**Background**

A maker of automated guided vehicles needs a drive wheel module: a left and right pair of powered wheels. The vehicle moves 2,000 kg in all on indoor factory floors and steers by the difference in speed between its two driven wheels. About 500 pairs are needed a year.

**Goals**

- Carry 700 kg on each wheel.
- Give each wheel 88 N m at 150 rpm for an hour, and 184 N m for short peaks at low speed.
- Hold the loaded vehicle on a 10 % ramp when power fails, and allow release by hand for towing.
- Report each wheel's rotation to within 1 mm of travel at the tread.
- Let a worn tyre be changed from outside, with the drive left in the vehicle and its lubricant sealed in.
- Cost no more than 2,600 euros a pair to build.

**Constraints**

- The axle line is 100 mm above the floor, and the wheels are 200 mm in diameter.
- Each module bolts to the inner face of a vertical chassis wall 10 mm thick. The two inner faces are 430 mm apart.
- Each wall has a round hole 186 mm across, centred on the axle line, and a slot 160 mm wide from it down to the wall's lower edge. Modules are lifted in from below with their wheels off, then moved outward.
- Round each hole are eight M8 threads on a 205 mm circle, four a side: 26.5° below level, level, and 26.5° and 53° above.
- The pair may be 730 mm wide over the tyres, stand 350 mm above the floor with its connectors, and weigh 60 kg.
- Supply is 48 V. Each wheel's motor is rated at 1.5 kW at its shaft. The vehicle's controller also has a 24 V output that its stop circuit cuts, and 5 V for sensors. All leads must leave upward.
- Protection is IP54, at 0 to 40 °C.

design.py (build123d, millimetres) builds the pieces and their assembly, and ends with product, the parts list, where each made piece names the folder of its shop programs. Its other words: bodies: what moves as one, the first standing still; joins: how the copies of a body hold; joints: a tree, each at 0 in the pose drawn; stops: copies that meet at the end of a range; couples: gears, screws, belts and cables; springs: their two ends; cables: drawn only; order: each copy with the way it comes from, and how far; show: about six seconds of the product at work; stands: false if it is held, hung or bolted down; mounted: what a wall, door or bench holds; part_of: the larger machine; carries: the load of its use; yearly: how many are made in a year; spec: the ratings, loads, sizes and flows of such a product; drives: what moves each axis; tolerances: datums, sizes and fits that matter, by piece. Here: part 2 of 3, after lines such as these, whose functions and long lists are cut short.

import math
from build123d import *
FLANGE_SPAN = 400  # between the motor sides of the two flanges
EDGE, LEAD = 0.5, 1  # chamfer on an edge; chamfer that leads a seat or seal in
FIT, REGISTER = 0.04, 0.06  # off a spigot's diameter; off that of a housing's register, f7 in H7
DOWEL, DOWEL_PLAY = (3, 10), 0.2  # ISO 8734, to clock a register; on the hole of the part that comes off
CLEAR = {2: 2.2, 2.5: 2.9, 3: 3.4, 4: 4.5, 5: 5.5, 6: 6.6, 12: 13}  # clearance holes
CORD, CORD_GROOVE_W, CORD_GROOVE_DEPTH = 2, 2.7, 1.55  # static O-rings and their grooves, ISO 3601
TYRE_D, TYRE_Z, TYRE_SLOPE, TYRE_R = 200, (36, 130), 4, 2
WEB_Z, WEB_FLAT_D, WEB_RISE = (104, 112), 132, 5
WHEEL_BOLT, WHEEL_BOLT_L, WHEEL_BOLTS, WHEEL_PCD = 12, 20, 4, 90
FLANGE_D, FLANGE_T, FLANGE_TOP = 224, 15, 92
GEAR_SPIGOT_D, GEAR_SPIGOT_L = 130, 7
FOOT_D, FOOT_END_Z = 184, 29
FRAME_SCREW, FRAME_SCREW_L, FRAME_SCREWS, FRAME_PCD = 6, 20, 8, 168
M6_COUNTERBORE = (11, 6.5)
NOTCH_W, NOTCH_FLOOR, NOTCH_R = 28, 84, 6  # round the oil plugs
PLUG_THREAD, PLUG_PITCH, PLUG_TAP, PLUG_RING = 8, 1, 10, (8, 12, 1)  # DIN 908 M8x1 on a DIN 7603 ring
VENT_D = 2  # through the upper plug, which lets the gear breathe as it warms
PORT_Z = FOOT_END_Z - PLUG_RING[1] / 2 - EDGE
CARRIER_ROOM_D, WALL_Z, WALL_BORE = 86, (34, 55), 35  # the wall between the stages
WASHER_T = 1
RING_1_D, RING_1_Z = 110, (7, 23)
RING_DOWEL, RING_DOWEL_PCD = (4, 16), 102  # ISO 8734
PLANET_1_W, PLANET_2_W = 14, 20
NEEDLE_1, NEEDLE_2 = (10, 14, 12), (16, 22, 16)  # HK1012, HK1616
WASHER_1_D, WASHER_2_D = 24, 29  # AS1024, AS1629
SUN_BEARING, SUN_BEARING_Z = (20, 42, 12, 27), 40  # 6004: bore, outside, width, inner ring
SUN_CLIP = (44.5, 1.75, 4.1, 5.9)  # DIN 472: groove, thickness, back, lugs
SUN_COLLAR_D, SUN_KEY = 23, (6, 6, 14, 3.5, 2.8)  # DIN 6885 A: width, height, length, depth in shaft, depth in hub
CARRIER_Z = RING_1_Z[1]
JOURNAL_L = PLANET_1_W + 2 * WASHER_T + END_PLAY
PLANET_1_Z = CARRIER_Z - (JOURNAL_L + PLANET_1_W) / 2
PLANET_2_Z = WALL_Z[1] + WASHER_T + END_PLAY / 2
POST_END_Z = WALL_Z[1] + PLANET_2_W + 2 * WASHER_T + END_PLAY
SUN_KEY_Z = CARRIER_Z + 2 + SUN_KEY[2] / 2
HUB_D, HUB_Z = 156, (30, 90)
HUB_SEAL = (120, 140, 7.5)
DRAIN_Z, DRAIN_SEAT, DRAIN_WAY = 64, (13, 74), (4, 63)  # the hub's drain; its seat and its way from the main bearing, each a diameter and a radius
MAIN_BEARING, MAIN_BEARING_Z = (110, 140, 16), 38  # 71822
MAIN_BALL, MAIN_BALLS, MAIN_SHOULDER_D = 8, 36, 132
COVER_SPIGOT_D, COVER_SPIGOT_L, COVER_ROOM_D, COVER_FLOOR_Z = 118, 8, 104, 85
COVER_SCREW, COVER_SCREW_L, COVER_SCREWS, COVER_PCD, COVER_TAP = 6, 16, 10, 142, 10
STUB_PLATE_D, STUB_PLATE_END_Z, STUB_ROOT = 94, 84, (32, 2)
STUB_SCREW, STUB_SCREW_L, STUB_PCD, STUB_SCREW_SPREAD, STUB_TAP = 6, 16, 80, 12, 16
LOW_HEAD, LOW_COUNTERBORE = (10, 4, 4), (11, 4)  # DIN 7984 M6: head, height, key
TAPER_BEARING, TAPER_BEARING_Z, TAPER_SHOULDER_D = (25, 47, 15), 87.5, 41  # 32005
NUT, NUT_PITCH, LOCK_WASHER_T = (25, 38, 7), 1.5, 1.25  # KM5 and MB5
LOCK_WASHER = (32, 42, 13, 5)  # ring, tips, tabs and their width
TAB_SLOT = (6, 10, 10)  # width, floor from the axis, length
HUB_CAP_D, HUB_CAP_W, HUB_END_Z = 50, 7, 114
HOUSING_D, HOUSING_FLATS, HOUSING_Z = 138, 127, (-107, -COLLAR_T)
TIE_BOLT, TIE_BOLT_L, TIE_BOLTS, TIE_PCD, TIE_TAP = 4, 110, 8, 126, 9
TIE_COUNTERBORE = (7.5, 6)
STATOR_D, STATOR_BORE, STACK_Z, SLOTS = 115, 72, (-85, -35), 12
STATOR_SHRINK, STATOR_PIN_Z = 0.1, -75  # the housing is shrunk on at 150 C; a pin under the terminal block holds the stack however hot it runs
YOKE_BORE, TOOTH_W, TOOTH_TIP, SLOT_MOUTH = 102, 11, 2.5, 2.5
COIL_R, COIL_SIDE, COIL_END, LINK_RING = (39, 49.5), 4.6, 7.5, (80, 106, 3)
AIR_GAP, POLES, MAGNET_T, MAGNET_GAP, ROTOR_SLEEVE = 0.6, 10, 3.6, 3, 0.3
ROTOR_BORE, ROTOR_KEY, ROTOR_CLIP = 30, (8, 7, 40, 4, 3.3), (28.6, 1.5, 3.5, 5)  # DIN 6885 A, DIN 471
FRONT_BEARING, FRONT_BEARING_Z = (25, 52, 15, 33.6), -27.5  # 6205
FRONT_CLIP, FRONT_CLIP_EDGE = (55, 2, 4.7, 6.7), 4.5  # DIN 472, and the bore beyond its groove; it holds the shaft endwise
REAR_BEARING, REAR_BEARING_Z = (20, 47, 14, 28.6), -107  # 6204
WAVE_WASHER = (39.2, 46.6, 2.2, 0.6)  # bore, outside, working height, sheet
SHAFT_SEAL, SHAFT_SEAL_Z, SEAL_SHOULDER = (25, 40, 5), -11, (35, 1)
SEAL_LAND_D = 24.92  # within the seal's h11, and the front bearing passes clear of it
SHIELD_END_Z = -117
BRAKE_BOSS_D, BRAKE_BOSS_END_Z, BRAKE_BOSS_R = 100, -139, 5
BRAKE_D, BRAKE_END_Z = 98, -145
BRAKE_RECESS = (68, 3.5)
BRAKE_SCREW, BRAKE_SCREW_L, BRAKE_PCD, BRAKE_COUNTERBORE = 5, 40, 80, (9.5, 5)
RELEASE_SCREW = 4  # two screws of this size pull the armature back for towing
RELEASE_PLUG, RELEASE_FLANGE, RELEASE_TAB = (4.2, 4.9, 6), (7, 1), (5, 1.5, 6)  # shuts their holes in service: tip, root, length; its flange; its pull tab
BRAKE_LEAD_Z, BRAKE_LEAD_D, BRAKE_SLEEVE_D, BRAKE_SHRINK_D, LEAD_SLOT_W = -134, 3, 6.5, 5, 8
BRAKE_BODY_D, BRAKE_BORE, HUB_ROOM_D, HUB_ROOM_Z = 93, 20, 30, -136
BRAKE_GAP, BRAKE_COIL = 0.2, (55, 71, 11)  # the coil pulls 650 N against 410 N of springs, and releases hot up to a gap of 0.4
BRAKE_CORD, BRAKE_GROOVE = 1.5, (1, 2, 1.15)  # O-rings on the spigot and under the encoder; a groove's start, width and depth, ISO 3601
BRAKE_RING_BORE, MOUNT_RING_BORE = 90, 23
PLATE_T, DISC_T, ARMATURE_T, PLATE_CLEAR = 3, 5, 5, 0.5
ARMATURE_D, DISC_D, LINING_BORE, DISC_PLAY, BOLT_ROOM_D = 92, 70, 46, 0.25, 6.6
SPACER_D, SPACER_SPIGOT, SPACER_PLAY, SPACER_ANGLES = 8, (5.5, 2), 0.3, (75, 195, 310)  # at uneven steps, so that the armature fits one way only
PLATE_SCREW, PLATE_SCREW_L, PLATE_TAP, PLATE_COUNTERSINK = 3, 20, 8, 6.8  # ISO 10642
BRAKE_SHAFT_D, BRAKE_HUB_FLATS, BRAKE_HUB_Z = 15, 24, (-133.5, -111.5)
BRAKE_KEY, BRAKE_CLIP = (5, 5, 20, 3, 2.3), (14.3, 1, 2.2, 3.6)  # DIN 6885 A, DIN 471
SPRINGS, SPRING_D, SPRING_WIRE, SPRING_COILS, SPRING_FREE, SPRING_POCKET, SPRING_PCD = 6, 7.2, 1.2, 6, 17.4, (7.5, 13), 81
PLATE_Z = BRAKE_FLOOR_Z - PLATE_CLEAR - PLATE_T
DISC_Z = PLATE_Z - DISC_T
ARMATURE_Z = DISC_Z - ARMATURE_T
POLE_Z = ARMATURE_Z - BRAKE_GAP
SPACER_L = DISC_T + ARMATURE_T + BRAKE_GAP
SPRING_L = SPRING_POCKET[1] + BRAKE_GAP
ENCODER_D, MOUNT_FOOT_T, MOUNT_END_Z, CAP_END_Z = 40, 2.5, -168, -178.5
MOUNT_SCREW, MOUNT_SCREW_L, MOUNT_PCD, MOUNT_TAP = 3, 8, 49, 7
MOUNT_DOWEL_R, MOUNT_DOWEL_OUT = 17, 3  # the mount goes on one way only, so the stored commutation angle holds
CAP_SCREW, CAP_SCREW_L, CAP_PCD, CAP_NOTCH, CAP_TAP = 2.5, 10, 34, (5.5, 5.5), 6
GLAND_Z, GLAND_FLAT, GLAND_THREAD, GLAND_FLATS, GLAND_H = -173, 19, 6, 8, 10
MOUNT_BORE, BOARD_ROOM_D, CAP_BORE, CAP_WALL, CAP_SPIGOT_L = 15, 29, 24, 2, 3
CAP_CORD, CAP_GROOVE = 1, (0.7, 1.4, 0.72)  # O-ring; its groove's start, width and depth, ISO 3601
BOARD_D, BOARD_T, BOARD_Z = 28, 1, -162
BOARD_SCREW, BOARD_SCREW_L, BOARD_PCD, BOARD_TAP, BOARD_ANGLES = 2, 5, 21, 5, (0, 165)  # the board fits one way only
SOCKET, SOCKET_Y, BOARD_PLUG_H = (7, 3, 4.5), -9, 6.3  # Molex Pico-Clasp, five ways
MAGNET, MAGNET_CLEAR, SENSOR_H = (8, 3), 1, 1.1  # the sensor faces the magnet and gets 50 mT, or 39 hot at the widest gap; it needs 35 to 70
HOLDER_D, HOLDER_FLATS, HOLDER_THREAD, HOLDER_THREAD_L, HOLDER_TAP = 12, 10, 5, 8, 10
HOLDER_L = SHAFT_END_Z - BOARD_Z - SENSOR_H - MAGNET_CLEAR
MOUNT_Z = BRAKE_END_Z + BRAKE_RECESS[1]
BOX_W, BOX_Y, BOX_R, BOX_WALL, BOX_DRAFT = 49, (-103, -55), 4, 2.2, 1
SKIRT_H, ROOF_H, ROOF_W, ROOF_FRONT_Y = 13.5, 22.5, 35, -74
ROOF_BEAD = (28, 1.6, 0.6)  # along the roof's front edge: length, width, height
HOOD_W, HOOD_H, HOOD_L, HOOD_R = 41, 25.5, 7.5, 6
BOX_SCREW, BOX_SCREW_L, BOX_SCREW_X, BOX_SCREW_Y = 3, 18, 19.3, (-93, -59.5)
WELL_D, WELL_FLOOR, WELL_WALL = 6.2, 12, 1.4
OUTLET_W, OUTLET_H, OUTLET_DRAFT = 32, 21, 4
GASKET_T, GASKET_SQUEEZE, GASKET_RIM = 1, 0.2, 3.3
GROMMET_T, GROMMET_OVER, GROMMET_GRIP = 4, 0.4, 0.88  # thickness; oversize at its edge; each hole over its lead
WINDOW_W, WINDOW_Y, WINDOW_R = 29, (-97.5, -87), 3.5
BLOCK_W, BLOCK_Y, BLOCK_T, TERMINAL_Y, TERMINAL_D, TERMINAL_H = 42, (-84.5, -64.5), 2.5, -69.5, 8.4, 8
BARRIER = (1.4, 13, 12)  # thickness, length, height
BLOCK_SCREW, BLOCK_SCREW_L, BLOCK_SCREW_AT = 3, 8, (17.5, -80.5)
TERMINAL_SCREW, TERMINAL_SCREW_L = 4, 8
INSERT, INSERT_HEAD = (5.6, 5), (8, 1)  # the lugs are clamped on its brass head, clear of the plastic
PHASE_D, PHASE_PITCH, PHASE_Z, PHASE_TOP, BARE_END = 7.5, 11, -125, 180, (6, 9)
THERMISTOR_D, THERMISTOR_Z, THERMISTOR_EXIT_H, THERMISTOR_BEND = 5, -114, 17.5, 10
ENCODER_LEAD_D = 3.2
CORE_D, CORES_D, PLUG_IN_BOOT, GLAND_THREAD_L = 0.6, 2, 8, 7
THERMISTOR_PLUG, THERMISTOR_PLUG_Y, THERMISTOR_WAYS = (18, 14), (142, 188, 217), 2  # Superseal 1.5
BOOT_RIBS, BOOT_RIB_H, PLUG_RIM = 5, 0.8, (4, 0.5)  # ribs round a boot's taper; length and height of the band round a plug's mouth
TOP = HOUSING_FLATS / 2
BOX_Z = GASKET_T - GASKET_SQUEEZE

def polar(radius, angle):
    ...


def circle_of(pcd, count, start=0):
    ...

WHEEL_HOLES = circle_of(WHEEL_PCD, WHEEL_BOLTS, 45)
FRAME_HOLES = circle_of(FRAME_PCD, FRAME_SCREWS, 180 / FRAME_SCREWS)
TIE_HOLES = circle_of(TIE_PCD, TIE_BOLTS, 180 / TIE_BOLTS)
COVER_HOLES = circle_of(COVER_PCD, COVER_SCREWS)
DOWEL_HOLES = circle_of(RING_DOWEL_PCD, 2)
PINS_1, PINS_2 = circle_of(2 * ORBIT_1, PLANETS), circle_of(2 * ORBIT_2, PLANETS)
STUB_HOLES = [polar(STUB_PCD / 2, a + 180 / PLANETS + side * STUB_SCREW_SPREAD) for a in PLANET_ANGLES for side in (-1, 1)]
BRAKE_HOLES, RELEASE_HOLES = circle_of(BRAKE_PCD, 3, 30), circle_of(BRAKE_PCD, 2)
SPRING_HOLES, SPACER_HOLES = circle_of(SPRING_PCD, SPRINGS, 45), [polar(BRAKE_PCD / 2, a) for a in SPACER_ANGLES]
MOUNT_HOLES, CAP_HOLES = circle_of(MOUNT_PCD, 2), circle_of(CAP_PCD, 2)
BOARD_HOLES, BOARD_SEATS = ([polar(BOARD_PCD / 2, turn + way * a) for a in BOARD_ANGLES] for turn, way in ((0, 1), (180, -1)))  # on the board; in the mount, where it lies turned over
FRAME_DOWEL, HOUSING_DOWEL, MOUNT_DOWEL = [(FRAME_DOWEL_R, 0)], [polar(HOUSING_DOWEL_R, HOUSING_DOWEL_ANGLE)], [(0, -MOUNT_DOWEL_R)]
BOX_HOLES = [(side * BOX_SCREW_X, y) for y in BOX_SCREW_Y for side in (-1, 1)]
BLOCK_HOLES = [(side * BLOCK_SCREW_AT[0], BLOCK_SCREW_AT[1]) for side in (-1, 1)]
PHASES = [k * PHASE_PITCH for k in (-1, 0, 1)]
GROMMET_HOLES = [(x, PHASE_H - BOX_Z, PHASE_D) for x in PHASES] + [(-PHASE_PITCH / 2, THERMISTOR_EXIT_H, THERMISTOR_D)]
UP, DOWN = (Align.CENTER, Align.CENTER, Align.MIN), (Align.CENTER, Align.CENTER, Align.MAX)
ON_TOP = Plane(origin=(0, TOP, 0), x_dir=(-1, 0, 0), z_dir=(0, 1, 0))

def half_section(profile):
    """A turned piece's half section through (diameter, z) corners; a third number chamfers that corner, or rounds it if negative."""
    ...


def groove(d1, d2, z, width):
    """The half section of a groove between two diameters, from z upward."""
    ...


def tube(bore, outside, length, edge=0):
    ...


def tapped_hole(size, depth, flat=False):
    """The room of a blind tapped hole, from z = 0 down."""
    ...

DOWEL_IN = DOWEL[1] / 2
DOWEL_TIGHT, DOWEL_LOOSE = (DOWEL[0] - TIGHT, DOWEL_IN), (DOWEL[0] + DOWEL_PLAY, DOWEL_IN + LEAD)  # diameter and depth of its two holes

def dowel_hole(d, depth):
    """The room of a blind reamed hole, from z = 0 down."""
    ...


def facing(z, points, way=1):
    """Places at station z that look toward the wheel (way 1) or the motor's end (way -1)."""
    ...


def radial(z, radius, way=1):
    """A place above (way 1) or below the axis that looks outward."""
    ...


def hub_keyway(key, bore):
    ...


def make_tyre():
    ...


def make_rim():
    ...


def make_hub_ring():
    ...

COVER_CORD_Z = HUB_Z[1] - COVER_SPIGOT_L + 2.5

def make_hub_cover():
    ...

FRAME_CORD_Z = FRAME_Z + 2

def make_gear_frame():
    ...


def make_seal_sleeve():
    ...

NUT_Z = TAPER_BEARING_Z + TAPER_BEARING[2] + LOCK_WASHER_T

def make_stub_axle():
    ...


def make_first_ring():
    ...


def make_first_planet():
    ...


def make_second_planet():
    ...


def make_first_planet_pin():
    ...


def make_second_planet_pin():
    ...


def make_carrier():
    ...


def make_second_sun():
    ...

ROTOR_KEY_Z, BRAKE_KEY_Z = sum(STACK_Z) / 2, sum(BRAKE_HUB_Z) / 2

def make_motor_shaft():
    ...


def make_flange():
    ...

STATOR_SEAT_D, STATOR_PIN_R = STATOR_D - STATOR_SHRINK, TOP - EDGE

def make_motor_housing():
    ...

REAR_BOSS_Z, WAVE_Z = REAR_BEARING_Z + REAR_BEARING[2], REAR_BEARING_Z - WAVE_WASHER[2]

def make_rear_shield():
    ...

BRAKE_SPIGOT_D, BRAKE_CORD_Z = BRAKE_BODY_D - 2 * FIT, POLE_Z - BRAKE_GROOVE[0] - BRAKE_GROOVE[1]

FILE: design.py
BRAKE_BODY = [(BRAKE_SPIGOT_D, POLE_Z, EDGE), (BRAKE_SPIGOT_D, BRAKE_BOSS_END_Z), (BRAKE_D, BRAKE_BOSS_END_Z, EDGE), (BRAKE_D, BRAKE_END_Z, LEAD), (BRAKE_RECESS[0], BRAKE_END_Z, EDGE),
              (BRAKE_RECESS[0], MOUNT_Z), (BRAKE_BORE, MOUNT_Z, EDGE), (BRAKE_BORE, HUB_ROOM_Z), (HUB_ROOM_D, HUB_ROOM_Z, -EDGE), (HUB_ROOM_D, POLE_Z, EDGE)]
MOUNT_GROOVE_D = MOUNT_RING_BORE + BRAKE_CORD  # its middle
SPACER_SEAT = (SPACER_SPIGOT[0], SPACER_SPIGOT[1] + EDGE)
MOUNT_DOWEL_TIGHT, MOUNT_DOWEL_LOOSE = (DOWEL_TIGHT[0], DOWEL[1] - MOUNT_DOWEL_OUT), (DOWEL_LOOSE[0], MOUNT_DOWEL_OUT + EDGE)


def make_brake_body():
    with BuildPart() as body:
        revolve(half_section(BRAKE_BODY), axis=Axis.Z)
        revolve(groove(BRAKE_COIL[0], BRAKE_COIL[1], POLE_Z - BRAKE_COIL[2], BRAKE_COIL[2]), axis=Axis.Z, mode=Mode.SUBTRACT)
        revolve(groove(BRAKE_BODY_D - 2 * BRAKE_GROOVE[2], BRAKE_BODY_D, BRAKE_CORD_Z, BRAKE_GROOVE[1]), axis=Axis.Z, mode=Mode.SUBTRACT)
        revolve(groove(MOUNT_GROOVE_D - BRAKE_GROOVE[1], MOUNT_GROOVE_D + BRAKE_GROOVE[1], MOUNT_Z, BRAKE_GROOVE[2]), axis=Axis.Z, mode=Mode.SUBTRACT)
        with Locations(*facing(POLE_Z, SPACER_HOLES)):
            Hole(SPACER_SEAT[0] / 2, SPACER_SEAT[1])
            add(tapped_hole(PLATE_SCREW, PLATE_TAP), mode=Mode.SUBTRACT)
        with Locations(*facing(MOUNT_Z, MOUNT_DOWEL, -1)):
            add(dowel_hole(*MOUNT_DOWEL_LOOSE), mode=Mode.SUBTRACT)
        with Locations(*facing(POLE_Z, SPRING_HOLES)):
            Hole(SPRING_POCKET[0] / 2, SPRING_POCKET[1])
        with Locations(*facing(BRAKE_END_Z, BRAKE_HOLES, -1)):
            CounterBoreHole(CLEAR[BRAKE_SCREW] / 2, BRAKE_COUNTERBORE[0] / 2, BRAKE_COUNTERBORE[1])
        with Locations(*facing(BRAKE_END_Z, RELEASE_HOLES, -1)):
            Hole(CLEAR[RELEASE_SCREW] / 2)
        with Locations(*facing(MOUNT_Z, MOUNT_HOLES, -1)):
            add(tapped_hole(MOUNT_SCREW, MOUNT_TAP), mode=Mode.SUBTRACT)
        with Locations(radial(BRAKE_LEAD_Z, BRAKE_COIL[1] / 2 - 1)):
            Cylinder(BRAKE_SLEEVE_D / 2, BRAKE_D / 4, align=UP, mode=Mode.SUBTRACT)
    return body.part


def brake_washer(thickness, holes):
    with BuildPart() as washer:
        with BuildSketch():
            Circle(ARMATURE_D / 2)
            Circle(HUB_ROOM_D / 2, mode=Mode.SUBTRACT)
            for d, points in [(BOLT_ROOM_D, BRAKE_HOLES), *holes]:
                with Locations(*points):
                    Circle(d / 2, mode=Mode.SUBTRACT)
        extrude(amount=thickness)
    return washer.part


def make_brake_armature():
    return brake_washer(ARMATURE_T, [(SPACER_D + SPACER_PLAY, SPACER_HOLES), (RELEASE_SCREW, RELEASE_HOLES)])


def make_brake_plate():
    with BuildPart() as plate:
        add(brake_washer(PLATE_T, []))
        with Locations(*facing(PLATE_T, SPACER_HOLES)):
            CounterSinkHole(CLEAR[PLATE_SCREW] / 2, PLATE_COUNTERSINK / 2, counter_sink_angle=90)
    return plate.part


SPACER_BORE, SPACER_PILOT_D = CLEAR[PLATE_SCREW], SPACER_SPIGOT[0] - 2 * FIT
BRAKE_SPACER = [(SPACER_PILOT_D, -SPACER_SPIGOT[1], 0.3), (SPACER_PILOT_D, 0), (SPACER_D, 0), (SPACER_D, SPACER_L, 0.3), (SPACER_BORE, SPACER_L), (SPACER_BORE, -SPACER_SPIGOT[1])]


def make_brake_spacer():
    with BuildPart() as spacer:
        revolve(half_section(BRAKE_SPACER), axis=Axis.Z)
    return spacer.part


BRAKE_HUB_CORNERS = BRAKE_HUB_FLATS / math.cos(math.radians(30))
BRAKE_HUB = [(BRAKE_HUB_CORNERS + 0.2, BRAKE_HUB_Z[0], LEAD), (BRAKE_HUB_CORNERS + 0.2, BRAKE_HUB_Z[1], LEAD), (BRAKE_SHAFT_D, BRAKE_HUB_Z[1], EDGE), (BRAKE_SHAFT_D, BRAKE_HUB_Z[0], EDGE)]


def make_brake_hub():
    with BuildPart() as hub:
        revolve(half_section(BRAKE_HUB), axis=Axis.Z)
        with BuildSketch():
            RegularPolygon(BRAKE_HUB_CORNERS / 2, 6)
            add(hub_keyway(BRAKE_KEY, BRAKE_SHAFT_D), mode=Mode.SUBTRACT)
        extrude(amount=BRAKE_HUB_Z[0], mode=Mode.INTERSECT)
    return hub.part


def make_brake_spring():
    return tube(SPRING_D - 2 * SPRING_WIRE, SPRING_D, SPRING_L)


# ---- Encoder
ENCODER_MOUNT = [(BRAKE_RECESS[0] - FIT, MOUNT_Z, EDGE), (BRAKE_RECESS[0] - FIT, MOUNT_Z - MOUNT_FOOT_T, EDGE), (ENCODER_D, MOUNT_Z - MOUNT_FOOT_T, -LEAD), (ENCODER_D, MOUNT_END_Z, EDGE),
                 (BOARD_ROOM_D, MOUNT_END_Z, EDGE), (BOARD_ROOM_D, BOARD_Z), (MOUNT_BORE, BOARD_Z), (MOUNT_BORE, MOUNT_Z, EDGE)]


def make_encoder_mount():
    with BuildPart() as mount:
        revolve(half_section(ENCODER_MOUNT), axis=Axis.Z)
        with Locations(*facing(MOUNT_Z, MOUNT_HOLES)):
            Hole(CLEAR[MOUNT_SCREW] / 2, MOUNT_FOOT_T)
        with Locations(*facing(MOUNT_END_Z, CAP_HOLES, -1)):
            add(tapped_hole(CAP_SCREW, CAP_TAP), mode=Mode.SUBTRACT)
        with Locations(*facing(BOARD_Z, BOARD_SEATS, -1)):
            add(tapped_hole(BOARD_SCREW, BOARD_TAP), mode=Mode.SUBTRACT)
        with Locations(*facing(MOUNT_Z, MOUNT_DOWEL)):
            add(dowel_hole(*MOUNT_DOWEL_TIGHT), mode=Mode.SUBTRACT)
    return mount.part


CAP_CORD_Z = MOUNT_END_Z + CAP_GROOVE[0]
ENCODER_CAP = [(0, CAP_END_Z), (ENCODER_D, CAP_END_Z, -1.5), (ENCODER_D, MOUNT_END_Z, EDGE), (BOARD_ROOM_D - FIT, MOUNT_END_Z), (BOARD_ROOM_D - FIT, MOUNT_END_Z + CAP_SPIGOT_L, EDGE),
               (CAP_BORE, MOUNT_END_Z + CAP_SPIGOT_L), (CAP_BORE, CAP_END_Z + CAP_WALL), (0, CAP_END_Z + CAP_WALL)]


def cap_notches():
    with BuildSketch() as sketch:
        with PolarLocations(CAP_PCD / 2 + CAP_NOTCH[0] / 2, 2):
            SlotCenterToCenter(CAP_NOTCH[0], CAP_NOTCH[0])
    return sketch.sketch


def make_encoder_cap():
    with BuildPart() as cap:
        revolve(half_section(ENCODER_CAP), axis=Axis.Z)
        revolve(groove(BOARD_ROOM_D - 2 * CAP_GROOVE[2], BOARD_ROOM_D, CAP_CORD_Z, CAP_GROOVE[1]), axis=Axis.Z, mode=Mode.SUBTRACT)
        with BuildSketch(Plane.XY.offset(CAP_END_Z)):
            add(cap_notches())
        extrude(amount=CAP_NOTCH[1], mode=Mode.SUBTRACT)
        with Locations(*facing(CAP_END_Z, CAP_HOLES, -1)):
            Hole(CLEAR[CAP_SCREW] / 2)
        with Locations(radial(GLAND_Z, GLAND_FLAT)):
            Box(ENCODER_D, ENCODER_D, 2, align=UP, mode=Mode.SUBTRACT)
            Cylinder(GLAND_THREAD / 2, GLAND_FLAT / 2, align=DOWN, mode=Mode.SUBTRACT)
    return cap.part


MAGNET_HOLDER = [(0, -HOLDER_L + MAGNET[1]), (MAGNET[0] + 0.05, -HOLDER_L + MAGNET[1]), (MAGNET[0] + 0.05, -HOLDER_L), (HOLDER_D, -HOLDER_L, EDGE), (HOLDER_D, 0, EDGE),
                 (HOLDER_THREAD, 0), (HOLDER_THREAD, HOLDER_THREAD_L, 0.6), (0, HOLDER_THREAD_L)]
HOLDER_RELIEF, HOLDER_FLAT_L = (3.8, 2), 6


def make_magnet_holder():
    with BuildPart() as holder:
        revolve(half_section(MAGNET_HOLDER), axis=Axis.Z)
        revolve(groove(HOLDER_RELIEF[0], HOLDER_THREAD, 0, HOLDER_RELIEF[1]), axis=Axis.Z, mode=Mode.SUBTRACT)
        with BuildSketch(Plane.XY.offset(-HOLDER_L)):  # spanner flats
            with GridLocations(0, HOLDER_FLATS + 2, 1, 2):
                Rectangle(HOLDER_D, 2)
        extrude(amount=HOLDER_FLAT_L, mode=Mode.SUBTRACT)
    return holder.part


def make_encoder_board():
    with BuildPart() as board:
        with BuildSketch():
            Circle(BOARD_D / 2)
            with Locations(*BOARD_HOLES):
                Circle(CLEAR[BOARD_SCREW] / 2, mode=Mode.SUBTRACT)
        extrude(amount=BOARD_T)
    return board.part


# ---- Terminal box
def plan(z, width, y0, y1, radius):
    with BuildSketch(Plane.XY.offset(z)) as sketch:
        with Locations((0, (y0 + y1) / 2)):
            RectangleRounded(width, y1 - y0, radius)
    return sketch.sketch


def arch(width, height, radius, y0, y1, lean):
    """An arch that stands on z = 0 between two stations, with its sides leaning in."""
    with BuildPart() as part:
        with BuildSketch(Plane.XZ.offset(-y0)) as sketch:
            Polygon((-width / 2, 0), (width / 2, 0), (width / 2 - lean * height, height), (lean * height - width / 2, height), align=None)
            fillet(sketch.vertices().group_by(Axis.Y)[-1], radius)
        extrude(amount=y0 - y1)
    return part.part


BOX_LEAN = math.tan(math.radians(BOX_DRAFT))


def cover_body(wall=0):
    """The cover's outside: skirt, hipped roof and the hood over the leads. With a wall: the room inside."""
    lean = lambda z: wall + BOX_LEAN * z
    eave, ridge, crown = SKIRT_H - 0.8 * wall, ROOF_H - wall, HOOD_H - wall
    with BuildPart() as hood:
        add(arch(HOOD_W - 2 * wall, crown, HOOD_R - wall, BOX_Y[0] - 1, BOX_Y[0] + HOOD_L + 1, BOX_LEAN))
        loft([plan(z, 2 * BOX_W, BOX_Y[0] + lean(z), BOX_Y[0] + HOOD_L - wall - BOX_LEAN * (z - crown), 1) for z in (0, crown + 1)], mode=Mode.INTERSECT)
    with BuildPart() as body:
        loft([plan(z, BOX_W - 2 * lean(z), BOX_Y[0] + lean(z), BOX_Y[1] - lean(z), BOX_R - wall) for z in (0, eave)]
             + [plan(ridge, ROOF_W - wall, BOX_Y[0] + lean(ridge), ROOF_FRONT_Y - wall / 4, BOX_R - wall)], ruled=True)
        add(hood.part)
    return body.part


def corner_pockets(size, z0, z1):
    """Round each screw, and open to the side: the wells for the heads, or the posts that enclose them."""
    with BuildPart() as pockets:
        for x, y in BOX_HOLES:
            with BuildSketch(Plane.XY.offset(z0)):
                with Locations((x + math.copysign(BOX_R, x), y + (BOX_R if y == BOX_SCREW_Y[1] else 0))):
                    RectangleRounded(size + 2 * BOX_R, size + (2 * BOX_R if y == BOX_SCREW_Y[1] else 0.1), size / 2)
            extrude(amount=z1 - z0, taper=-BOX_DRAFT)
    return pockets.part


def outlet():
    return arch(OUTLET_W, OUTLET_H, BOX_R, BOX_Y[0] - BOX_WALL, BOX_Y[0] + 2 * BOX_WALL, math.tan(math.radians(OUTLET_DRAFT)))


def cover_room():
    with BuildPart() as room:
        add(cover_body(BOX_WALL))
        add(corner_pockets(WELL_D + 2 * WELL_WALL - 2 * BOX_LEAN * WELL_FLOOR, 0, HOOD_H), mode=Mode.SUBTRACT)
        add(outlet())
        with Locations(*BOX_HOLES):
            Cone(CLEAR[BOX_SCREW] / 2 + BOX_LEAN * WELL_FLOOR / 2, CLEAR[BOX_SCREW] / 2, WELL_FLOOR, align=UP)
    return room.part


def cover_skin():
    with BuildPart() as skin:
        add(cover_body())
        length, width, height = ROOF_BEAD
        extrude(plan(ROOF_H, length, ROOF_FRONT_Y - 0.1 - width, ROOF_FRONT_Y - 0.1, width / 3), amount=height, taper=10 * BOX_DRAFT)
        add(corner_pockets(WELL_D, WELL_FLOOR, HOOD_H + 1), mode=Mode.SUBTRACT)
    return skin.part


def make_terminal_cover():
    with BuildPart() as cover:
        add(cover_skin())
        add(cover_room(), mode=Mode.SUBTRACT)
    return cover.part


GROMMET_Y = BOX_Y[0] + BOX_WALL + GROMMET_T - GASKET_SQUEEZE  # wedged between the rear wall and the screws' posts


def gasket_outline():
    with BuildSketch() as sketch:
        add(plan(0, BOX_W + 1, BOX_Y[0] - EDGE, BOX_Y[1] + EDGE, BOX_R))
        with BuildSketch(mode=Mode.SUBTRACT):
            add(plan(0, BOX_W + 1 - 2 * GASKET_RIM, BLOCK_Y[0] - 2, BLOCK_Y[1] + 0.2, 1))
            add(plan(0, WINDOW_W, WINDOW_Y[0], BLOCK_Y[0], WINDOW_R))
        with Locations(*BOX_HOLES):
            Circle(CLEAR[BOX_SCREW] / 2, mode=Mode.SUBTRACT)
    return sketch.sketch


def make_cover_gasket():
    with BuildPart() as gasket:
        extrude(gasket_outline(), amount=GASKET_T, dir=(0, 0, 1))
    return gasket.part


def grommet_section(width, height, radius, lean):
    with BuildSketch() as sketch:
        half, top = width / 2 + GROMMET_OVER, height + GROMMET_OVER
        Polygon((-half, 0), (half, 0), (half - lean * top, top), (lean * top - half, top), align=None)
        fillet(sketch.vertices().group_by(Axis.Y)[-1], radius + GROMMET_OVER)
    return sketch.sketch


GROMMET_L = GROMMET_Y - BOX_Y[0]


def make_lead_grommet():
    """The cord grip: the cover's screws squeeze it round the leads, and its shoulder takes a pull on them into the rear wall."""
    with BuildPart() as grommet:
        extrude(grommet_section(HOOD_W - 2 * BOX_WALL, HOOD_H - BOX_WALL, HOOD_R - BOX_WALL, BOX_LEAN), amount=GROMMET_T, dir=(0, 0, 1))
        extrude(grommet_section(OUTLET_W, OUTLET_H, BOX_R, math.tan(math.radians(OUTLET_DRAFT))), amount=GROMMET_L, dir=(0, 0, 1))
        for x, y, d in GROMMET_HOLES:
            with Locations((x, y, GROMMET_L)):
                Hole(round(GROMMET_GRIP * d, 1) / 2)
    return grommet.part


def make_terminal_block():
    with BuildPart() as block:
        extrude(plan(0, BLOCK_W, *BLOCK_Y, 2), amount=BLOCK_T, taper=BOX_DRAFT)
        with BuildSketch(Plane.XY.offset(BLOCK_T)):
            with Locations(*[(x, TERMINAL_Y) for x in PHASES]):
                Circle(TERMINAL_D / 2)
        extrude(amount=TERMINAL_H - INSERT_HEAD[1] - BLOCK_T, taper=BOX_DRAFT)
        with BuildSketch(Plane.XY.offset(BLOCK_T)):  # barriers between the phases
            with Locations(*[(side * PHASE_PITCH / 2, BLOCK_Y[1] - EDGE - BARRIER[1] / 2) for side in (-1, 1)]):
                SlotOverall(BARRIER[1], BARRIER[0], rotation=90)
        extrude(amount=BARRIER[2] - BLOCK_T, taper=BOX_DRAFT / 2)
        with Locations(*[(x, TERMINAL_Y, TERMINAL_H - INSERT_HEAD[1]) for x in PHASES]):
            Hole(INSERT[0] / 2, INSERT[1] + EDGE)
        with Locations(*BLOCK_HOLES):
            Hole(CLEAR[BLOCK_SCREW] / 2)
    return block.part


# ---- Bought: the motor's active parts
STACK_L = STACK_Z[1] - STACK_Z[0]
ROTOR_D = STATOR_BORE - 2 * AIR_GAP
ROTOR_CORE_D = ROTOR_D - 2 * (ROTOR_SLEEVE + MAGNET_T)


def make_stator_stack():
    with BuildPart() as stack:
        with BuildSketch():
            Circle(STATOR_D / 2)
            Circle(YOKE_BORE / 2, mode=Mode.SUBTRACT)
            with PolarLocations((STATOR_BORE + YOKE_BORE) / 4, SLOTS):
                Rectangle((YOKE_BORE - STATOR_BORE) / 2 + 2, TOOTH_W)
            Circle(STATOR_BORE / 2 + TOOTH_TIP)
            Circle(STATOR_BORE / 2, mode=Mode.SUBTRACT)
            with PolarLocations(STATOR_BORE / 2, SLOTS, 180 / SLOTS):
                Rectangle(3 * TOOTH_TIP, SLOT_MOUTH, mode=Mode.SUBTRACT)
        extrude(amount=STACK_L)
        chamfer(stack.edges().filter_by(GeomType.CIRCLE).group_by(SortBy.RADIUS)[-1], EDGE)
        with Locations(radial(STATOR_PIN_Z - STACK_Z[0], STATOR_PIN_R)):  # drilled through the housing's hole, once the stack is in
            add(dowel_hole(DOWEL[0] + FIT, DOWEL[1] + EDGE), mode=Mode.SUBTRACT)
    return stack.part


def make_stator_winding():
    with BuildPart() as coil:
        with BuildSketch(Plane.YZ.offset(COIL_R[0])):
            with Locations((0, STACK_L / 2)):
                RectangleRounded(TOOTH_W + 2 * COIL_SIDE, STACK_L + 2 * COIL_END, COIL_END)
                Rectangle(TOOTH_W, STACK_L, mode=Mode.SUBTRACT)
        extrude(amount=COIL_R[1] - COIL_R[0])
    with BuildPart() as winding:
        with PolarLocations(0, SLOTS):
            add(coil.part)
        revolve(groove(LINK_RING[0], LINK_RING[1], EDGE - COIL_END - LINK_RING[2], LINK_RING[2]), axis=Axis.Z)  # star point and phase links
    return winding.part


def make_rotor_core():
    with BuildPart() as core:
        revolve(half_section([(ROTOR_BORE, 0), (ROTOR_CORE_D, 0), (ROTOR_CORE_D, STACK_L), (ROTOR_BORE, STACK_L, EDGE)]), axis=Axis.Z)
        with BuildSketch():
            add(hub_keyway(ROTOR_KEY, ROTOR_BORE))
            with PolarLocations((ROTOR_BORE + ROTOR_CORE_D) / 4, POLES // 2, 360 / POLES):
                Circle(3)
        extrude(amount=STACK_L, mode=Mode.SUBTRACT)
    return core.part


def make_rotor_magnets():
    with BuildPart() as magnets:
        with BuildSketch():
            Circle(ROTOR_D / 2)
            Circle(ROTOR_CORE_D / 2, mode=Mode.SUBTRACT)
            with BuildSketch(mode=Mode.SUBTRACT):  # gaps between the poles, under the sleeve
                with PolarLocations(ROTOR_CORE_D / 2, POLES):
                    Rectangle(4 * MAGNET_T, MAGNET_GAP)
                Circle(ROTOR_D / 2 - ROTOR_SLEEVE, mode=Mode.INTERSECT)
        extrude(amount=STACK_L)
    return magnets.part


def make_brake_coil():
    return tube(BRAKE_COIL[0] + 0.2, BRAKE_COIL[1] - 0.2, BRAKE_COIL[2] - EDGE, EDGE)


def make_brake_disc():
    with BuildPart() as disc:
        revolve(half_section([(0, EDGE), (LINING_BORE, EDGE), (LINING_BORE, 0), (DISC_D, 0), (DISC_D, DISC_T), (LINING_BORE, DISC_T), (LINING_BORE, DISC_T - EDGE), (0, DISC_T - EDGE)]), axis=Axis.Z)
        with BuildSketch():
            RegularPolygon((BRAKE_HUB_FLATS + DISC_PLAY) / 2, 6, major_radius=False)
        extrude(amount=DISC_T, mode=Mode.SUBTRACT)
    return disc.part


# ---- Bought: bearings and seals
def ball_track(size):
    """Pitch diameter and ball radius of a deep groove bearing."""
    return (size[0] + size[1]) / 2, (size[1] - size[0]) / 8


def bearing_inner(size):
    pitch, ball = ball_track(size)
    with BuildPart() as ring:
        revolve(half_section([(size[0], 0, EDGE), (size[3], 0), (size[3], size[2]), (size[0], size[2], EDGE)]), axis=Axis.Z)
        with Locations((0, 0, size[2] / 2)):
            Torus(pitch / 2, ball + 0.02, mode=Mode.SUBTRACT)
    return ring.part


def bearing_outer(size, balls=8):
    """The outer ring with its balls and seals."""
    pitch, ball = ball_track(size)
    with BuildPart() as ring:
        add(tube(size[3] + 0.6, size[1], size[2], EDGE))
        with Locations(*facing(size[2] / 2, circle_of(pitch, balls))):
            Sphere(ball)
    return ring.part


MAIN_PITCH_D = (MAIN_BEARING[0] + MAIN_BEARING[1]) / 2


def main_bearing_ring(profile):
    with BuildPart() as ring:
        revolve(half_section(profile), axis=Axis.Z)
        with Locations((0, 0, MAIN_BEARING[2] / 2)):
            Torus(MAIN_PITCH_D / 2, MAIN_BALL / 2 + 0.03, mode=Mode.SUBTRACT)
    return ring.part


def make_main_bearing_inner():
    bore, _, width = MAIN_BEARING
    land = MAIN_PITCH_D - 0.6 * MAIN_BALL
    return main_bearing_ring([(bore, 0, EDGE), (land, 0), (land, width), (bore, width, EDGE)])


def make_main_bearing_outer():
    _, outside, width = MAIN_BEARING
    land, relief = MAIN_PITCH_D + 0.6 * MAIN_BALL, MAIN_PITCH_D + 0.9 * MAIN_BALL
    return main_bearing_ring([(relief, 0), (outside, 0, EDGE), (outside, width, LEAD), (land, width), (land, width / 2), (relief, width / 2)])


def make_main_bearing_balls():
    with BuildPart() as balls:
        revolve(groove(MAIN_PITCH_D - 2.5, MAIN_PITCH_D + 2.5, MAIN_BEARING[2] / 2 - 5, 10), axis=Axis.Z)  # cage
        with Locations(*facing(MAIN_BEARING[2] / 2, circle_of(MAIN_PITCH_D, MAIN_BALLS))):
            Sphere(MAIN_BALL / 2)
    return balls.part


CUP_W, CUP_BORE, CUP_ANGLE, ROLLERS, ROLLER_ANGLE, ROLLER_L = 11.5, 37.4, 16, 19, 14, 10  # 32005
APEX = CUP_BORE / 2 / math.tan(math.radians(CUP_ANGLE))


def make_taper_bearing_cup():
    mouth = CUP_BORE + 2 * CUP_W * math.tan(math.radians(CUP_ANGLE))
    with BuildPart() as cup:
        revolve(half_section([(CUP_BORE + FIT, 0), (TAPER_BEARING[1], 0, EDGE), (TAPER_BEARING[1], CUP_W), (mouth + FIT, CUP_W)]), axis=Axis.Z)
    return cup.part


def make_taper_bearing_cone():
    bore, _, width = TAPER_BEARING
    taper, middle = math.tan(math.radians(CUP_ANGLE - ROLLER_ANGLE)), (APEX + 7) / math.cos(math.radians(ROLLER_ANGLE))
    race = lambda z: 2 * (APEX + z) * math.tan(math.radians(2 * ROLLER_ANGLE - CUP_ANGLE)) + 0.4
    with BuildPart() as cone:
        revolve(half_section([(bore, 0, EDGE), (race(0) + 1, 0), (race(0) + 1, 2), (race(2), 2), (race(12.5), 12.5), (race(12.5) + 3.5, 12.5), (race(12.5) + 3.5, width), (bore, width)]), axis=Axis.Z)
        with Locations(*[Rot(0, 0, 360 * k / ROLLERS) * Pos(0, 0, -APEX) * Rot(0, ROLLER_ANGLE, 0) * Pos(0, 0, middle) for k in range(ROLLERS)]):
            Cone((middle - ROLLER_L / 2) * taper, (middle + ROLLER_L / 2) * taper, ROLLER_L)
    return cone.part


def needle_cup(size):
    bore, outside, width = size
    lip, wall = bore + (outside - bore) / 5, (outside - bore) / 8
    with BuildPart() as cup:
        revolve(half_section([(lip, 0), (outside, 0, wall / 2), (outside, width, wall / 2), (lip, width), (lip, width - wall), (outside - 2 * wall, width - wall), (outside - 2 * wall, wall), (lip, wall)]), axis=Axis.Z)
    return cup.part


def needle_cage(size, needles=18):
    bore, outside, width = size
    needle = (outside - bore) * 3 / 8
    with BuildPart() as cage:
        revolve(groove(bore + 0.03, bore + 1.2 * needle, needle / 3 + 0.1, width - 2 * needle / 3 - 0.2), axis=Axis.Z)
        with Locations(*facing(width / 2, circle_of(bore + needle, needles))):
            Cylinder(needle / 2 - 0.03, width - 2 * needle)
    return cage.part


def lip_seal(size, dust_lip=False):
    """Its air side lies on z = 0; the sprung lip is drawn as it sits on the shaft."""
    shaft, outside, w = size
    case = [(0.93, 0), (1, 0.1), (1, 0.9), (0.93, 1), (0.76, 1), (0.72, 0.95), (0.72, 0.28)]
    lip = [(0.3, 0.28), (0.25, 0.42), (0.3, 0.56), (0.42, 0.66), (0.3, 0.76), (0.36, 0.88), (0.23, 0.95), (0, 0.72), (0.2, 0.28)]
    lip += [(0.2, 0.22), (0, 0.12), (0, 0.06), (0.22, 0)] if dust_lip else [(0.22, 0)]
    with BuildPart() as seal:
        revolve(half_section([(shaft + a * (outside - shaft), b * w) for a, b in case] + [(shaft + 2 * a * w, b * w) for a, b in lip]), axis=Axis.Z)
    return seal.part


def make_hub_cap():
    d, w = HUB_CAP_D, HUB_CAP_W
    with BuildPart() as cap:
        revolve(half_section([(d - 4, 0), (d, 0, EDGE), (d, w, EDGE), (d - 8, w), (d - 9, w - EDGE), (d - 15, w - EDGE), (d - 16, w), (0, w), (0, w - 1.3), (d - 4, w - 1.3)]), axis=Axis.Z)
    return cap.part


def make_release_plug():
    (tip, root, length), (flange, thickness) = RELEASE_PLUG, RELEASE_FLANGE
    with BuildPart() as plug:
        revolve(half_section([(0, -length), (tip, -length), (root, 0), (flange, 0), (flange, thickness, -0.4), (0, thickness)]), axis=Axis.Z)
        with Locations((0, 0, thickness)):
            Box(RELEASE_TAB[1], RELEASE_TAB[0], RELEASE_TAB[2], align=UP)
        fillet(plug.edges().filter_by(Axis.X).group_by(Axis.Z)[-1], RELEASE_TAB[1])
    return plug.part


def o_ring(bore, cord=CORD):
    with BuildPart() as ring:
        Torus((bore + cord) / 2, cord / 2)
    return ring.part


def make_wave_washer():
    bore, outside, height, sheet = WAVE_WASHER
    wave = lambda d: Edge.make_spline([(*polar(d / 2, a), (height - sheet) / 2 * (1 + math.cos(math.radians(3 * a)))) for a in range(0, 360, 10)], periodic=True)
    with BuildPart() as washer:
        extrude(Face.make_surface_from_curves(wave(bore), wave(outside)), amount=sheet, dir=(0, 0, 1))
    return washer.part


# ---- Bought: fasteners
SOCKET_HEAD = {2.5: (4.5, 2), 3: (5.5, 2.5), 4: (7, 3), 5: (8.5, 4), 6: (10, 5), 12: (18, 10)}  # ISO 4762: head, key

PAN_HEAD = {2: (4, 1.6), 3: (5.6, 2.4), 4: (8, 3.1)}  # ISO 7045: head, height


def screw(size, length, head, key=0):
    with BuildPart() as part:
        revolve(half_section([(0, -length), (size, -length, min(0.12 * size, 0.6)), *head]), axis=Axis.Z)
        with BuildSketch(Plane.XY.offset(head[-1][1])):
            if key:
                RegularPolygon(key / 2, 6, major_radius=False)
            else:
                Rectangle(size, size / 5)
                Rectangle(size / 5, size)
        extrude(amount=-0.55 * size if key else -0.4 * size, mode=Mode.SUBTRACT)
    return part.part


def socket_screw(size, length):
    head, key = SOCKET_HEAD[size]
    return screw(size, length, [(size, 0), (head, 0), (head, size, size / 10), (0, size)], key)


def pan_screw(size, length):
    head, height = PAN_HEAD[size]
    return screw(size, length, [(size, 0), (head, 0), (head, height, -height / 2), (0, height)])


def low_head_screw(size, length):
    head, height, key = LOW_HEAD
    return screw(size, length, [(size, 0), (head, 0), (head, height, size / 10), (0, height)], key)


def countersunk_screw(size, length):
    return screw(size, length, [(size, -0.62 * size), (2.24 * size, 0), (0, 0)], size * 2 / 3)


def make_insert():
    with BuildPart() as insert:
        Cylinder(INSERT[0] / 2, INSERT[1], align=DOWN)
        Cylinder(INSERT_HEAD[0] / 2, INSERT_HEAD[1], align=UP)
        Hole(TERMINAL_SCREW / 2)
    return insert.part


def make_oil_plug():
    with BuildPart() as plug:
        revolve(half_section([(0, -8), (PLUG_THREAD, -8, 0.7), (PLUG_THREAD, 0), (PLUG_RING[1], 0), (PLUG_RING[1], 3, EDGE), (0, 3)]), axis=Axis.Z)
        with BuildSketch(Plane.XY.offset(3)):
            RegularPolygon(PLUG_THREAD / 4, 6, major_radius=False)
        extrude(amount=-4, mode=Mode.SUBTRACT)
    return plug.part


def make_breather_plug():
    with BuildPart() as plug:
        add(make_oil_plug())
        Hole(VENT_D / 2)  # a membrane across the vent keeps oil in and water out; it isn't drawn
    return plug.part


def dowel(d, length):
    with BuildPart() as pin:
        revolve(half_section([(0, 0), (d, 0, min(d / 8, LEAD)), (d, length, EDGE), (0, length)]), axis=Axis.Z)
    return pin.part


def parallel_key(key):
    with BuildPart() as part:
        with BuildSketch():
            SlotOverall(key[2], key[0])
        extrude(amount=key[1])
        chamfer(part.faces().sort_by(Axis.Z)[-1].edges(), 0.3)
    return part.part


def circlip(clip, on_shaft=True):
    """Sprung into its groove, with the gap at -y; it thins toward its lugs."""
    seat, (thickness, back, lug), way = clip[0] / 2, clip[1:], 1 if on_shaft else -1
    with BuildPart() as ring:
        with BuildSketch():
            Circle(max(seat, seat + way * lug))
            Circle(min(seat, seat + way * lug), mode=Mode.SUBTRACT)
            with BuildSketch(mode=Mode.INTERSECT):
                if not on_shaft:
                    Circle(2 * seat)
                with Locations((0, 0.2 * way * back)):
                    Circle(seat + 0.8 * way * back, mode=Mode.ADD if on_shaft else Mode.SUBTRACT)
                with Locations((0, -seat)):
                    Rectangle(3 * lug, 2.4 * lug)
            Rectangle(lug, 2 * seat, align=(Align.CENTER, Align.MAX), mode=Mode.SUBTRACT)
            with Locations(*[polar(seat + 0.55 * way * lug, side * math.degrees(lug / (seat + 0.55 * way * lug)) - 90) for side in (-1, 1)]):
                Circle(lug / 5, mode=Mode.SUBTRACT)
        extrude(amount=thickness)
    return ring.part


def make_bearing_nut():
    thread, outside, height = NUT
    with BuildPart() as nut:
        revolve(half_section([(thread, 0), (outside - 6, 0), (outside, 1.7), (outside, height, EDGE), (thread, height)]), axis=Axis.Z)
        with PolarLocations(outside / 2, 4):
            Box(4, 5, height, align=UP, mode=Mode.SUBTRACT)
    return nut.part


def make_lock_washer():
    ring, tips, tabs, width = LOCK_WASHER
    slot_floor, outward = NUT[1] / 2 - 2, (Align.MIN, Align.CENTER, Align.MIN)
    with BuildPart() as washer:
        with BuildSketch():
            Circle(ring / 2)
            with PolarLocations(tips / 2, tabs):
                Rectangle(tips - ring, width - 0.2, align=(Align.MAX, Align.CENTER))
            Circle(NUT[0] / 2 + 0.1, mode=Mode.SUBTRACT)
            with Locations((TAB_SLOT[1] + EDGE, 0)):  # tongue
                Rectangle(3, width, align=outward[:2])
        extrude(amount=LOCK_WASHER_T)
        with Locations((slot_floor + 0.1, 0)):  # one tab is bent up into a slot of the nut
            Box(tips, width, LOCK_WASHER_T, align=outward, mode=Mode.SUBTRACT)
            Box(LOCK_WASHER_T, width - 0.2, tips / 2 - slot_floor, align=outward)
    return washer.part


# ---- Bought: lugs, plugs and sleeves
def cable_lug(size):
    """Its palm lies on z = 0 about the screw; the lead leaves along -y."""
    width, palm, barrel, bore, length = size
    with BuildPart() as lug:
        with BuildSketch():
            Circle(width / 2)
            Rectangle(barrel - 1, length - barrel, align=(Align.CENTER, Align.MAX))
            Circle((TERMINAL_SCREW + 0.3) / 2, mode=Mode.SUBTRACT)
        extrude(amount=palm)
        with Locations(Location((0, -length, barrel / 2), (-90, 0, 0))):
            Cylinder(barrel / 2, barrel + 2, align=UP)
            Cylinder(bore / 2, barrel, align=UP, mode=Mode.SUBTRACT)
    return lug.part


def make_bare_end():
    with BuildPart() as end:
        revolve(half_section([(0, 0), (BARE_END[0], 0), (BARE_END[0], BARE_END[1], EDGE), (0, BARE_END[1])]), axis=Axis.Z)
    return end.part


def make_encoder_gland():
    with BuildPart() as gland:
        revolve(half_section([(0, -GLAND_THREAD_L), (GLAND_THREAD, -GLAND_THREAD_L, EDGE), (GLAND_THREAD, 0), (GLAND_THREAD, GLAND_H - 3), (GLAND_FLATS - EDGE, GLAND_H - 3), (GLAND_FLATS - EDGE, GLAND_H, -1.5), (0, GLAND_H)]), axis=Axis.Z)
        for z, height in ((0, 2), (3, GLAND_H - 6)):
            with BuildSketch(Plane.XY.offset(z)):
                RegularPolygon(GLAND_FLATS / 2, 6, major_radius=False)
            extrude(amount=height)
        Hole(ENCODER_LEAD_D / 2)
    return gland.part


def oval(z, width, thickness):
    with BuildSketch(Plane.XY.offset(z)) as sketch:
        RectangleRounded(width, thickness, 0.45 * thickness)
    return sketch.sketch


def sealed_plug(size, heights, ways):
    """A shrouded plug with its blades, and its latch between two guide ribs; it stands in its boot, whose top is z = 0."""
    (width, thickness), length, (rim, proud) = size, heights[2] - heights[1], PLUG_RIM
    with BuildPart() as plug:
        loft([oval(z, width - less, thickness - less) for z, less in ((-PLUG_IN_BOOT, 4), (0, 4), (0.1, 2.5), (0.3 * length, 2.5), (0.45 * length, 2 * proud), (length, 2 * proud))], ruled=True)
        extrude(oval(length, width, thickness), amount=-rim)
        with Locations((0, 1 - thickness / 2, 0.2 * length)):
            with GridLocations(5, 0, 2, 1):
                Box(1.2, 4.5, 0.8 * length - rim, align=UP)
        with Locations((0, 1 - thickness / 2, 0.6 * length)):
            Box(2.5, 4, 3, align=UP)
        extrude(oval(length, width - 3, thickness - 3), amount=-length / 2, mode=Mode.SUBTRACT)
        with Locations((0, 0, length / 2)):
            with GridLocations(6, 0, ways, 1):
                Box(0.8, 1.5, 8, align=UP)
    return plug.part


def plug_boot(size, heights, lead_d):
    (width, thickness), length = size, heights[1] - heights[0]
    with BuildPart() as boot:
        foot, neck, steps = 2 - length, -12, 2 * BOOT_RIBS
        taper = lambda k, proud: oval(foot + (neck - foot) * k / steps, 8 + (width - 11) * k / steps + proud, 7.5 + (thickness - 9.5) * k / steps + proud)
        loft([*[taper(k, 2 * BOOT_RIB_H * (k % 2)) for k in range(steps + 1)], oval(neck + 2, width, thickness), oval(0, width, thickness)], ruled=True)
        extrude(oval(-2, width + 2 * BOOT_RIB_H, thickness + 2 * BOOT_RIB_H), amount=-3)
        with Locations((0, 0, -length)):
            Cylinder(4.8, 2.5, align=UP)
        extrude(oval(0, width - 4, thickness - 4), amount=-PLUG_IN_BOOT, mode=Mode.SUBTRACT)
        Cylinder(lead_d / 2, length, align=DOWN, mode=Mode.SUBTRACT)
    return boot.part


def make_thermistor_sheath():
    """It leaves the grommet rearward and turns up into the boot."""
    y = TOP + BOX_Z + THERMISTOR_EXIT_H
    with BuildPart() as sheath:
        with BuildLine(Plane.YZ):
            FilletPolyline((y, GROMMET_Y), (y, THERMISTOR_Z), (THERMISTOR_PLUG_Y[1] - PLUG_IN_BOOT, THERMISTOR_Z), radius=THERMISTOR_BEND)
        with BuildSketch(Plane(origin=(0, y, GROMMET_Y))):
            Circle(THERMISTOR_D / 2)
            Circle(CORES_D / 2, mode=Mode.SUBTRACT)
        sweep()
    return sheath.part


def make_board_socket():
    with BuildPart() as socket:
        Box(*SOCKET, align=UP)
        with Locations((0, 0, 1)):
            Box(SOCKET[0] - 1, SOCKET[1] - 1, SOCKET[2], align=UP, mode=Mode.SUBTRACT)
    return socket.part


def make_board_plug():
    with BuildPart() as plug:
        with Locations((0, 0, 1)):
            Box(SOCKET[0] - 1 + FIT, SOCKET[1] - 1 + FIT, SOCKET[2] - 1, align=UP)
        with Locations((0, 0, SOCKET[2])):
            Box(SOCKET[0], SOCKET[1], BOARD_PLUG_H - SOCKET[2], align=UP)
    return plug.part


THERMISTOR = (3, 3.5, 5)


def make_thermistor():
    with BuildPart() as bead:
        Box(*THERMISTOR, align=UP)
    return bead.part


# ---- The pair: copy 1 is on the right, copy 2 on the left
SIDES = {"right": 1, "left": -1}
UNITS = [Location(Plane(origin=(way * FLANGE_SPAN / 2, 0, TYRE_D / 2), x_dir=(0, way, 0), z_dir=(way, 0, 0))) for way in SIDES.values()]
LINK_Z = STACK_Z[0] + EDGE - COIL_END - LINK_RING[2]
THERMISTOR_AT = (PHASE_PITCH / 2, COIL_R[1] + THERMISTOR[1] / 2, LINK_Z + LINK_RING[2])
BOARD = Location((0, 0, BOARD_Z), (0, 180, 0))


def both(piece, *places):
    """A copy at each place in each unit."""
    return [unit * place * piece for unit in UNITS for place in places or [Location()]]


def at(z):
    return Pos(0, 0, z)


def on_top(points, height, turn=(0, 0, 0)):
    return [ON_TOP.location * Location((x, y, height), turn) for x, y in points]


def in_keyway(key, shaft_d, z):
    return Location((shaft_d / 2 - key[3], 0, z), (0, 90, 0))


if __name__ == "__main__":
    terminals = [(x, TERMINAL_Y) for x in PHASES]
    assembly = Compound(children=[
        *both(make_flange()),  # Flange
        *both(make_motor_housing()),  # Motor housing
        *both(dowel(*DOWEL), *facing(HOUSING_Z[0] + DOWEL_IN, HOUSING_DOWEL, -1), *facing(HOUSING_Z[1] - DOWEL_IN, HOUSING_DOWEL)),  # Housing dowel
        *both(dowel(*DOWEL), radial(STATOR_PIN_Z, STATOR_PIN_R - DOWEL[1])),  # Stator pin
        *both(make_rear_shield()),  # Rear shield
        *both(socket_screw(TIE_BOLT, TIE_BOLT_L), *facing(SHIELD_END_Z + TIE_COUNTERBORE[1], TIE_HOLES, -1)),  # Tie bolt
        *both(make_stator_stack(), at(STACK_Z[0])),  # Stator stack
        *both(make_stator_winding(), at(STACK_Z[0])),  # Stator winding
        *both(make_thermistor(), Pos(THERMISTOR_AT)),  # Thermistor
        *both(make_motor_shaft()),  # Motor shaft
        *both(make_rotor_core(), at(STACK_Z[0])),  # Rotor core
        *both(make_rotor_magnets(), at(STACK_Z[0])),  # Rotor magnets
        *both(parallel_key(ROTOR_KEY), in_keyway(ROTOR_KEY, ROTOR_BORE, ROTOR_KEY_Z)),  # Rotor key
        *both(circlip(ROTOR_CLIP), at(STACK_Z[0] - ROTOR_CLIP[1])),  # Rotor circlip
        *both(bearing_inner(FRONT_BEARING), at(FRONT_BEARING_Z)),  # Front bearing inner ring
        *both(bearing_outer(FRONT_BEARING), at(FRONT_BEARING_Z)),  # Front bearing outer ring
        *both(circlip(FRONT_CLIP, on_shaft=False), at(FRONT_BEARING_Z - FRONT_CLIP[1])),  # Front bearing circlip
        *both(bearing_inner(REAR_BEARING), at(REAR_BEARING_Z)),  # Rear bearing inner ring
        *both(bearing_outer(REAR_BEARING), at(REAR_BEARING_Z)),  # Rear bearing outer ring
        *both(make_wave_washer(), at(WAVE_Z)),  # Wave washer
        *both(lip_seal((SEAL_LAND_D, *SHAFT_SEAL[1:])), at(SHAFT_SEAL_Z)),  # Shaft seal
        *both(make_gear_frame()),  # Gear frame
        *both(dowel(*DOWEL), *facing(FLANGE_T - DOWEL_IN, FRAME_DOWEL)),  # Frame dowel
        *both(make_seal_sleeve()),  # Seal sleeve
        *both(o_ring(GEAR_SPIGOT_D - 3), at(FRAME_CORD_Z + CORD_GROOVE_W / 2)),  # Frame O-ring
        *both(socket_screw(FRAME_SCREW, FRAME_SCREW_L), *facing(FOOT_END_Z - M6_COUNTERBORE[1], FRAME_HOLES)),  # Frame screw
        *both(tube(PLUG_RING[0] + 0.2, *PLUG_RING[1:]), *[radial(PORT_Z, NOTCH_FLOOR, way) for way in (1, -1)]),  # Sealing ring
        *both(make_breather_plug(), radial(PORT_Z, NOTCH_FLOOR + PLUG_RING[2])),  # Breather plug
        *both(make_oil_plug(), radial(PORT_Z, NOTCH_FLOOR + PLUG_RING[2], -1)),  # Oil plug
        *both(make_first_ring()),  # First ring gear
        *both(dowel(*RING_DOWEL), *facing(RING_1_Z[1] + RING_DOWEL[1] / 2, DOWEL_HOLES, -1)),  # Ring dowel
        *both(make_carrier()),  # Carrier
        *both(make_first_planet_pin(), *facing(CARRIER_Z, PINS_1)),  # First planet pin
        *both(make_first_planet(), *facing(PLANET_1_Z, PINS_1)),  # First planet gear
        *both(needle_cup(NEEDLE_1), *facing(PLANET_1_Z + (PLANET_1_W - NEEDLE_1[2]) / 2, PINS_1)),  # First needle cup
        *both(needle_cage(NEEDLE_1), *facing(PLANET_1_Z + (PLANET_1_W - NEEDLE_1[2]) / 2, PINS_1)),  # First needle cage
        *both(tube(NEEDLE_1[0] + 0.1, WASHER_1_D, WASHER_T), *facing(CARRIER_Z - JOURNAL_L, PINS_1), *facing(CARRIER_Z - WASHER_T, PINS_1)),  # First thrust washer
        *both(make_second_sun()),  # Second sun gear
        *both(parallel_key(SUN_KEY), in_keyway(SUN_KEY, SUN_BEARING[0], SUN_KEY_Z)),  # Sun key
        *both(bearing_inner(SUN_BEARING), at(SUN_BEARING_Z)),  # Sun bearing inner ring
        *both(bearing_outer(SUN_BEARING), at(SUN_BEARING_Z)),  # Sun bearing outer ring
        *both(circlip(SUN_CLIP, on_shaft=False), at(SUN_BEARING_Z - SUN_CLIP[1])),  # Sun bearing circlip
        *both(make_second_planet_pin(), *facing(WALL_Z[1], PINS_2)),  # Second planet pin
        *both(make_second_planet(), *facing(PLANET_2_Z, PINS_2)),  # Second planet gear
        *both(needle_cup(NEEDLE_2), *facing(PLANET_2_Z + (PLANET_2_W - NEEDLE_2[2]) / 2, PINS_2)),  # Second needle cup
        *both(needle_cage(NEEDLE_2), *facing(PLANET_2_Z + (PLANET_2_W - NEEDLE_2[2]) / 2, PINS_2)),  # Second needle cage
        *both(tube(NEEDLE_2[0] + 0.1, WASHER_2_D, WASHER_T), *facing(WALL_Z[1], PINS_2), *facing(POST_END_Z - WASHER_T, PINS_2)),  # Second thrust washer
        *both(make_stub_axle()),  # Stub axle
        *both(low_head_screw(STUB_SCREW, STUB_SCREW_L), *facing(STUB_PLATE_END_Z - LOW_COUNTERBORE[1], STUB_HOLES)),  # Stub axle screw
        *both(make_hub_ring()),  # Hub ring gear
        *both(tube(PLUG_RING[0] + 0.2, *PLUG_RING[1:]), radial(DRAIN_Z, DRAIN_SEAT[1], -1)),  # Hub sealing ring
        *both(make_oil_plug(), radial(DRAIN_Z, DRAIN_SEAT[1] + PLUG_RING[2], -1)),  # Hub drain plug
        *both(lip_seal(HUB_SEAL, dust_lip=True), at(HUB_Z[0])),  # Hub seal
        *both(make_main_bearing_inner(), at(MAIN_BEARING_Z)),  # Main bearing inner ring
        *both(make_main_bearing_balls(), at(MAIN_BEARING_Z)),  # Main bearing balls
        *both(make_main_bearing_outer(), at(MAIN_BEARING_Z)),  # Main bearing outer ring
        *both(make_hub_cover()),  # Hub cover
        *both(o_ring(COVER_SPIGOT_D - 3), at(COVER_CORD_Z + CORD_GROOVE_W / 2)),  # Cover O-ring
        *both(socket_screw(COVER_SCREW, COVER_SCREW_L), *facing(WEB_Z[0] - M6_COUNTERBORE[1], COVER_HOLES)),  # Hub screw
        *both(make_taper_bearing_cup(), at(TAPER_BEARING_Z)),  # Taper bearing outer ring
        *both(make_taper_bearing_cone(), at(TAPER_BEARING_Z)),  # Taper bearing inner ring
        *both(make_lock_washer(), at(NUT_Z - LOCK_WASHER_T)),  # Lock washer
        *both(make_bearing_nut(), at(NUT_Z)),  # Bearing nut
        *both(make_hub_cap(), at(HUB_END_Z - HUB_CAP_W)),  # Hub cap
        *both(make_rim()),  # Rim
        *both(make_tyre()),  # Tyre
        *both(socket_screw(WHEEL_BOLT, WHEEL_BOLT_L), *facing(WEB_Z[1], WHEEL_HOLES)),  # Wheel bolt with thread lock
        *both(make_brake_plate(), at(PLATE_Z)),  # Brake plate
        *both(countersunk_screw(PLATE_SCREW, PLATE_SCREW_L), *facing(PLATE_Z + PLATE_T, SPACER_HOLES)),  # Brake plate screw
        *both(make_brake_hub()),  # Brake hub
        *both(parallel_key(BRAKE_KEY), in_keyway(BRAKE_KEY, BRAKE_SHAFT_D, BRAKE_KEY_Z)),  # Brake key
        *both(circlip(BRAKE_CLIP), at(BRAKE_HUB_Z[0] - BRAKE_CLIP[1])),  # Brake circlip
        *both(make_brake_disc(), at(DISC_Z)),  # Brake disc
        *both(make_brake_armature(), at(ARMATURE_Z)),  # Brake armature
        *both(make_brake_spacer(), *facing(POLE_Z, SPACER_HOLES)),  # Brake spacer
        *both(make_brake_spring(), *facing(ARMATURE_Z - SPRING_L, SPRING_HOLES)),  # Brake spring
        *both(make_brake_body()),  # Brake body
        *both(o_ring(BRAKE_RING_BORE, BRAKE_CORD), at(BRAKE_CORD_Z + BRAKE_GROOVE[1] / 2)),  # Brake O-ring
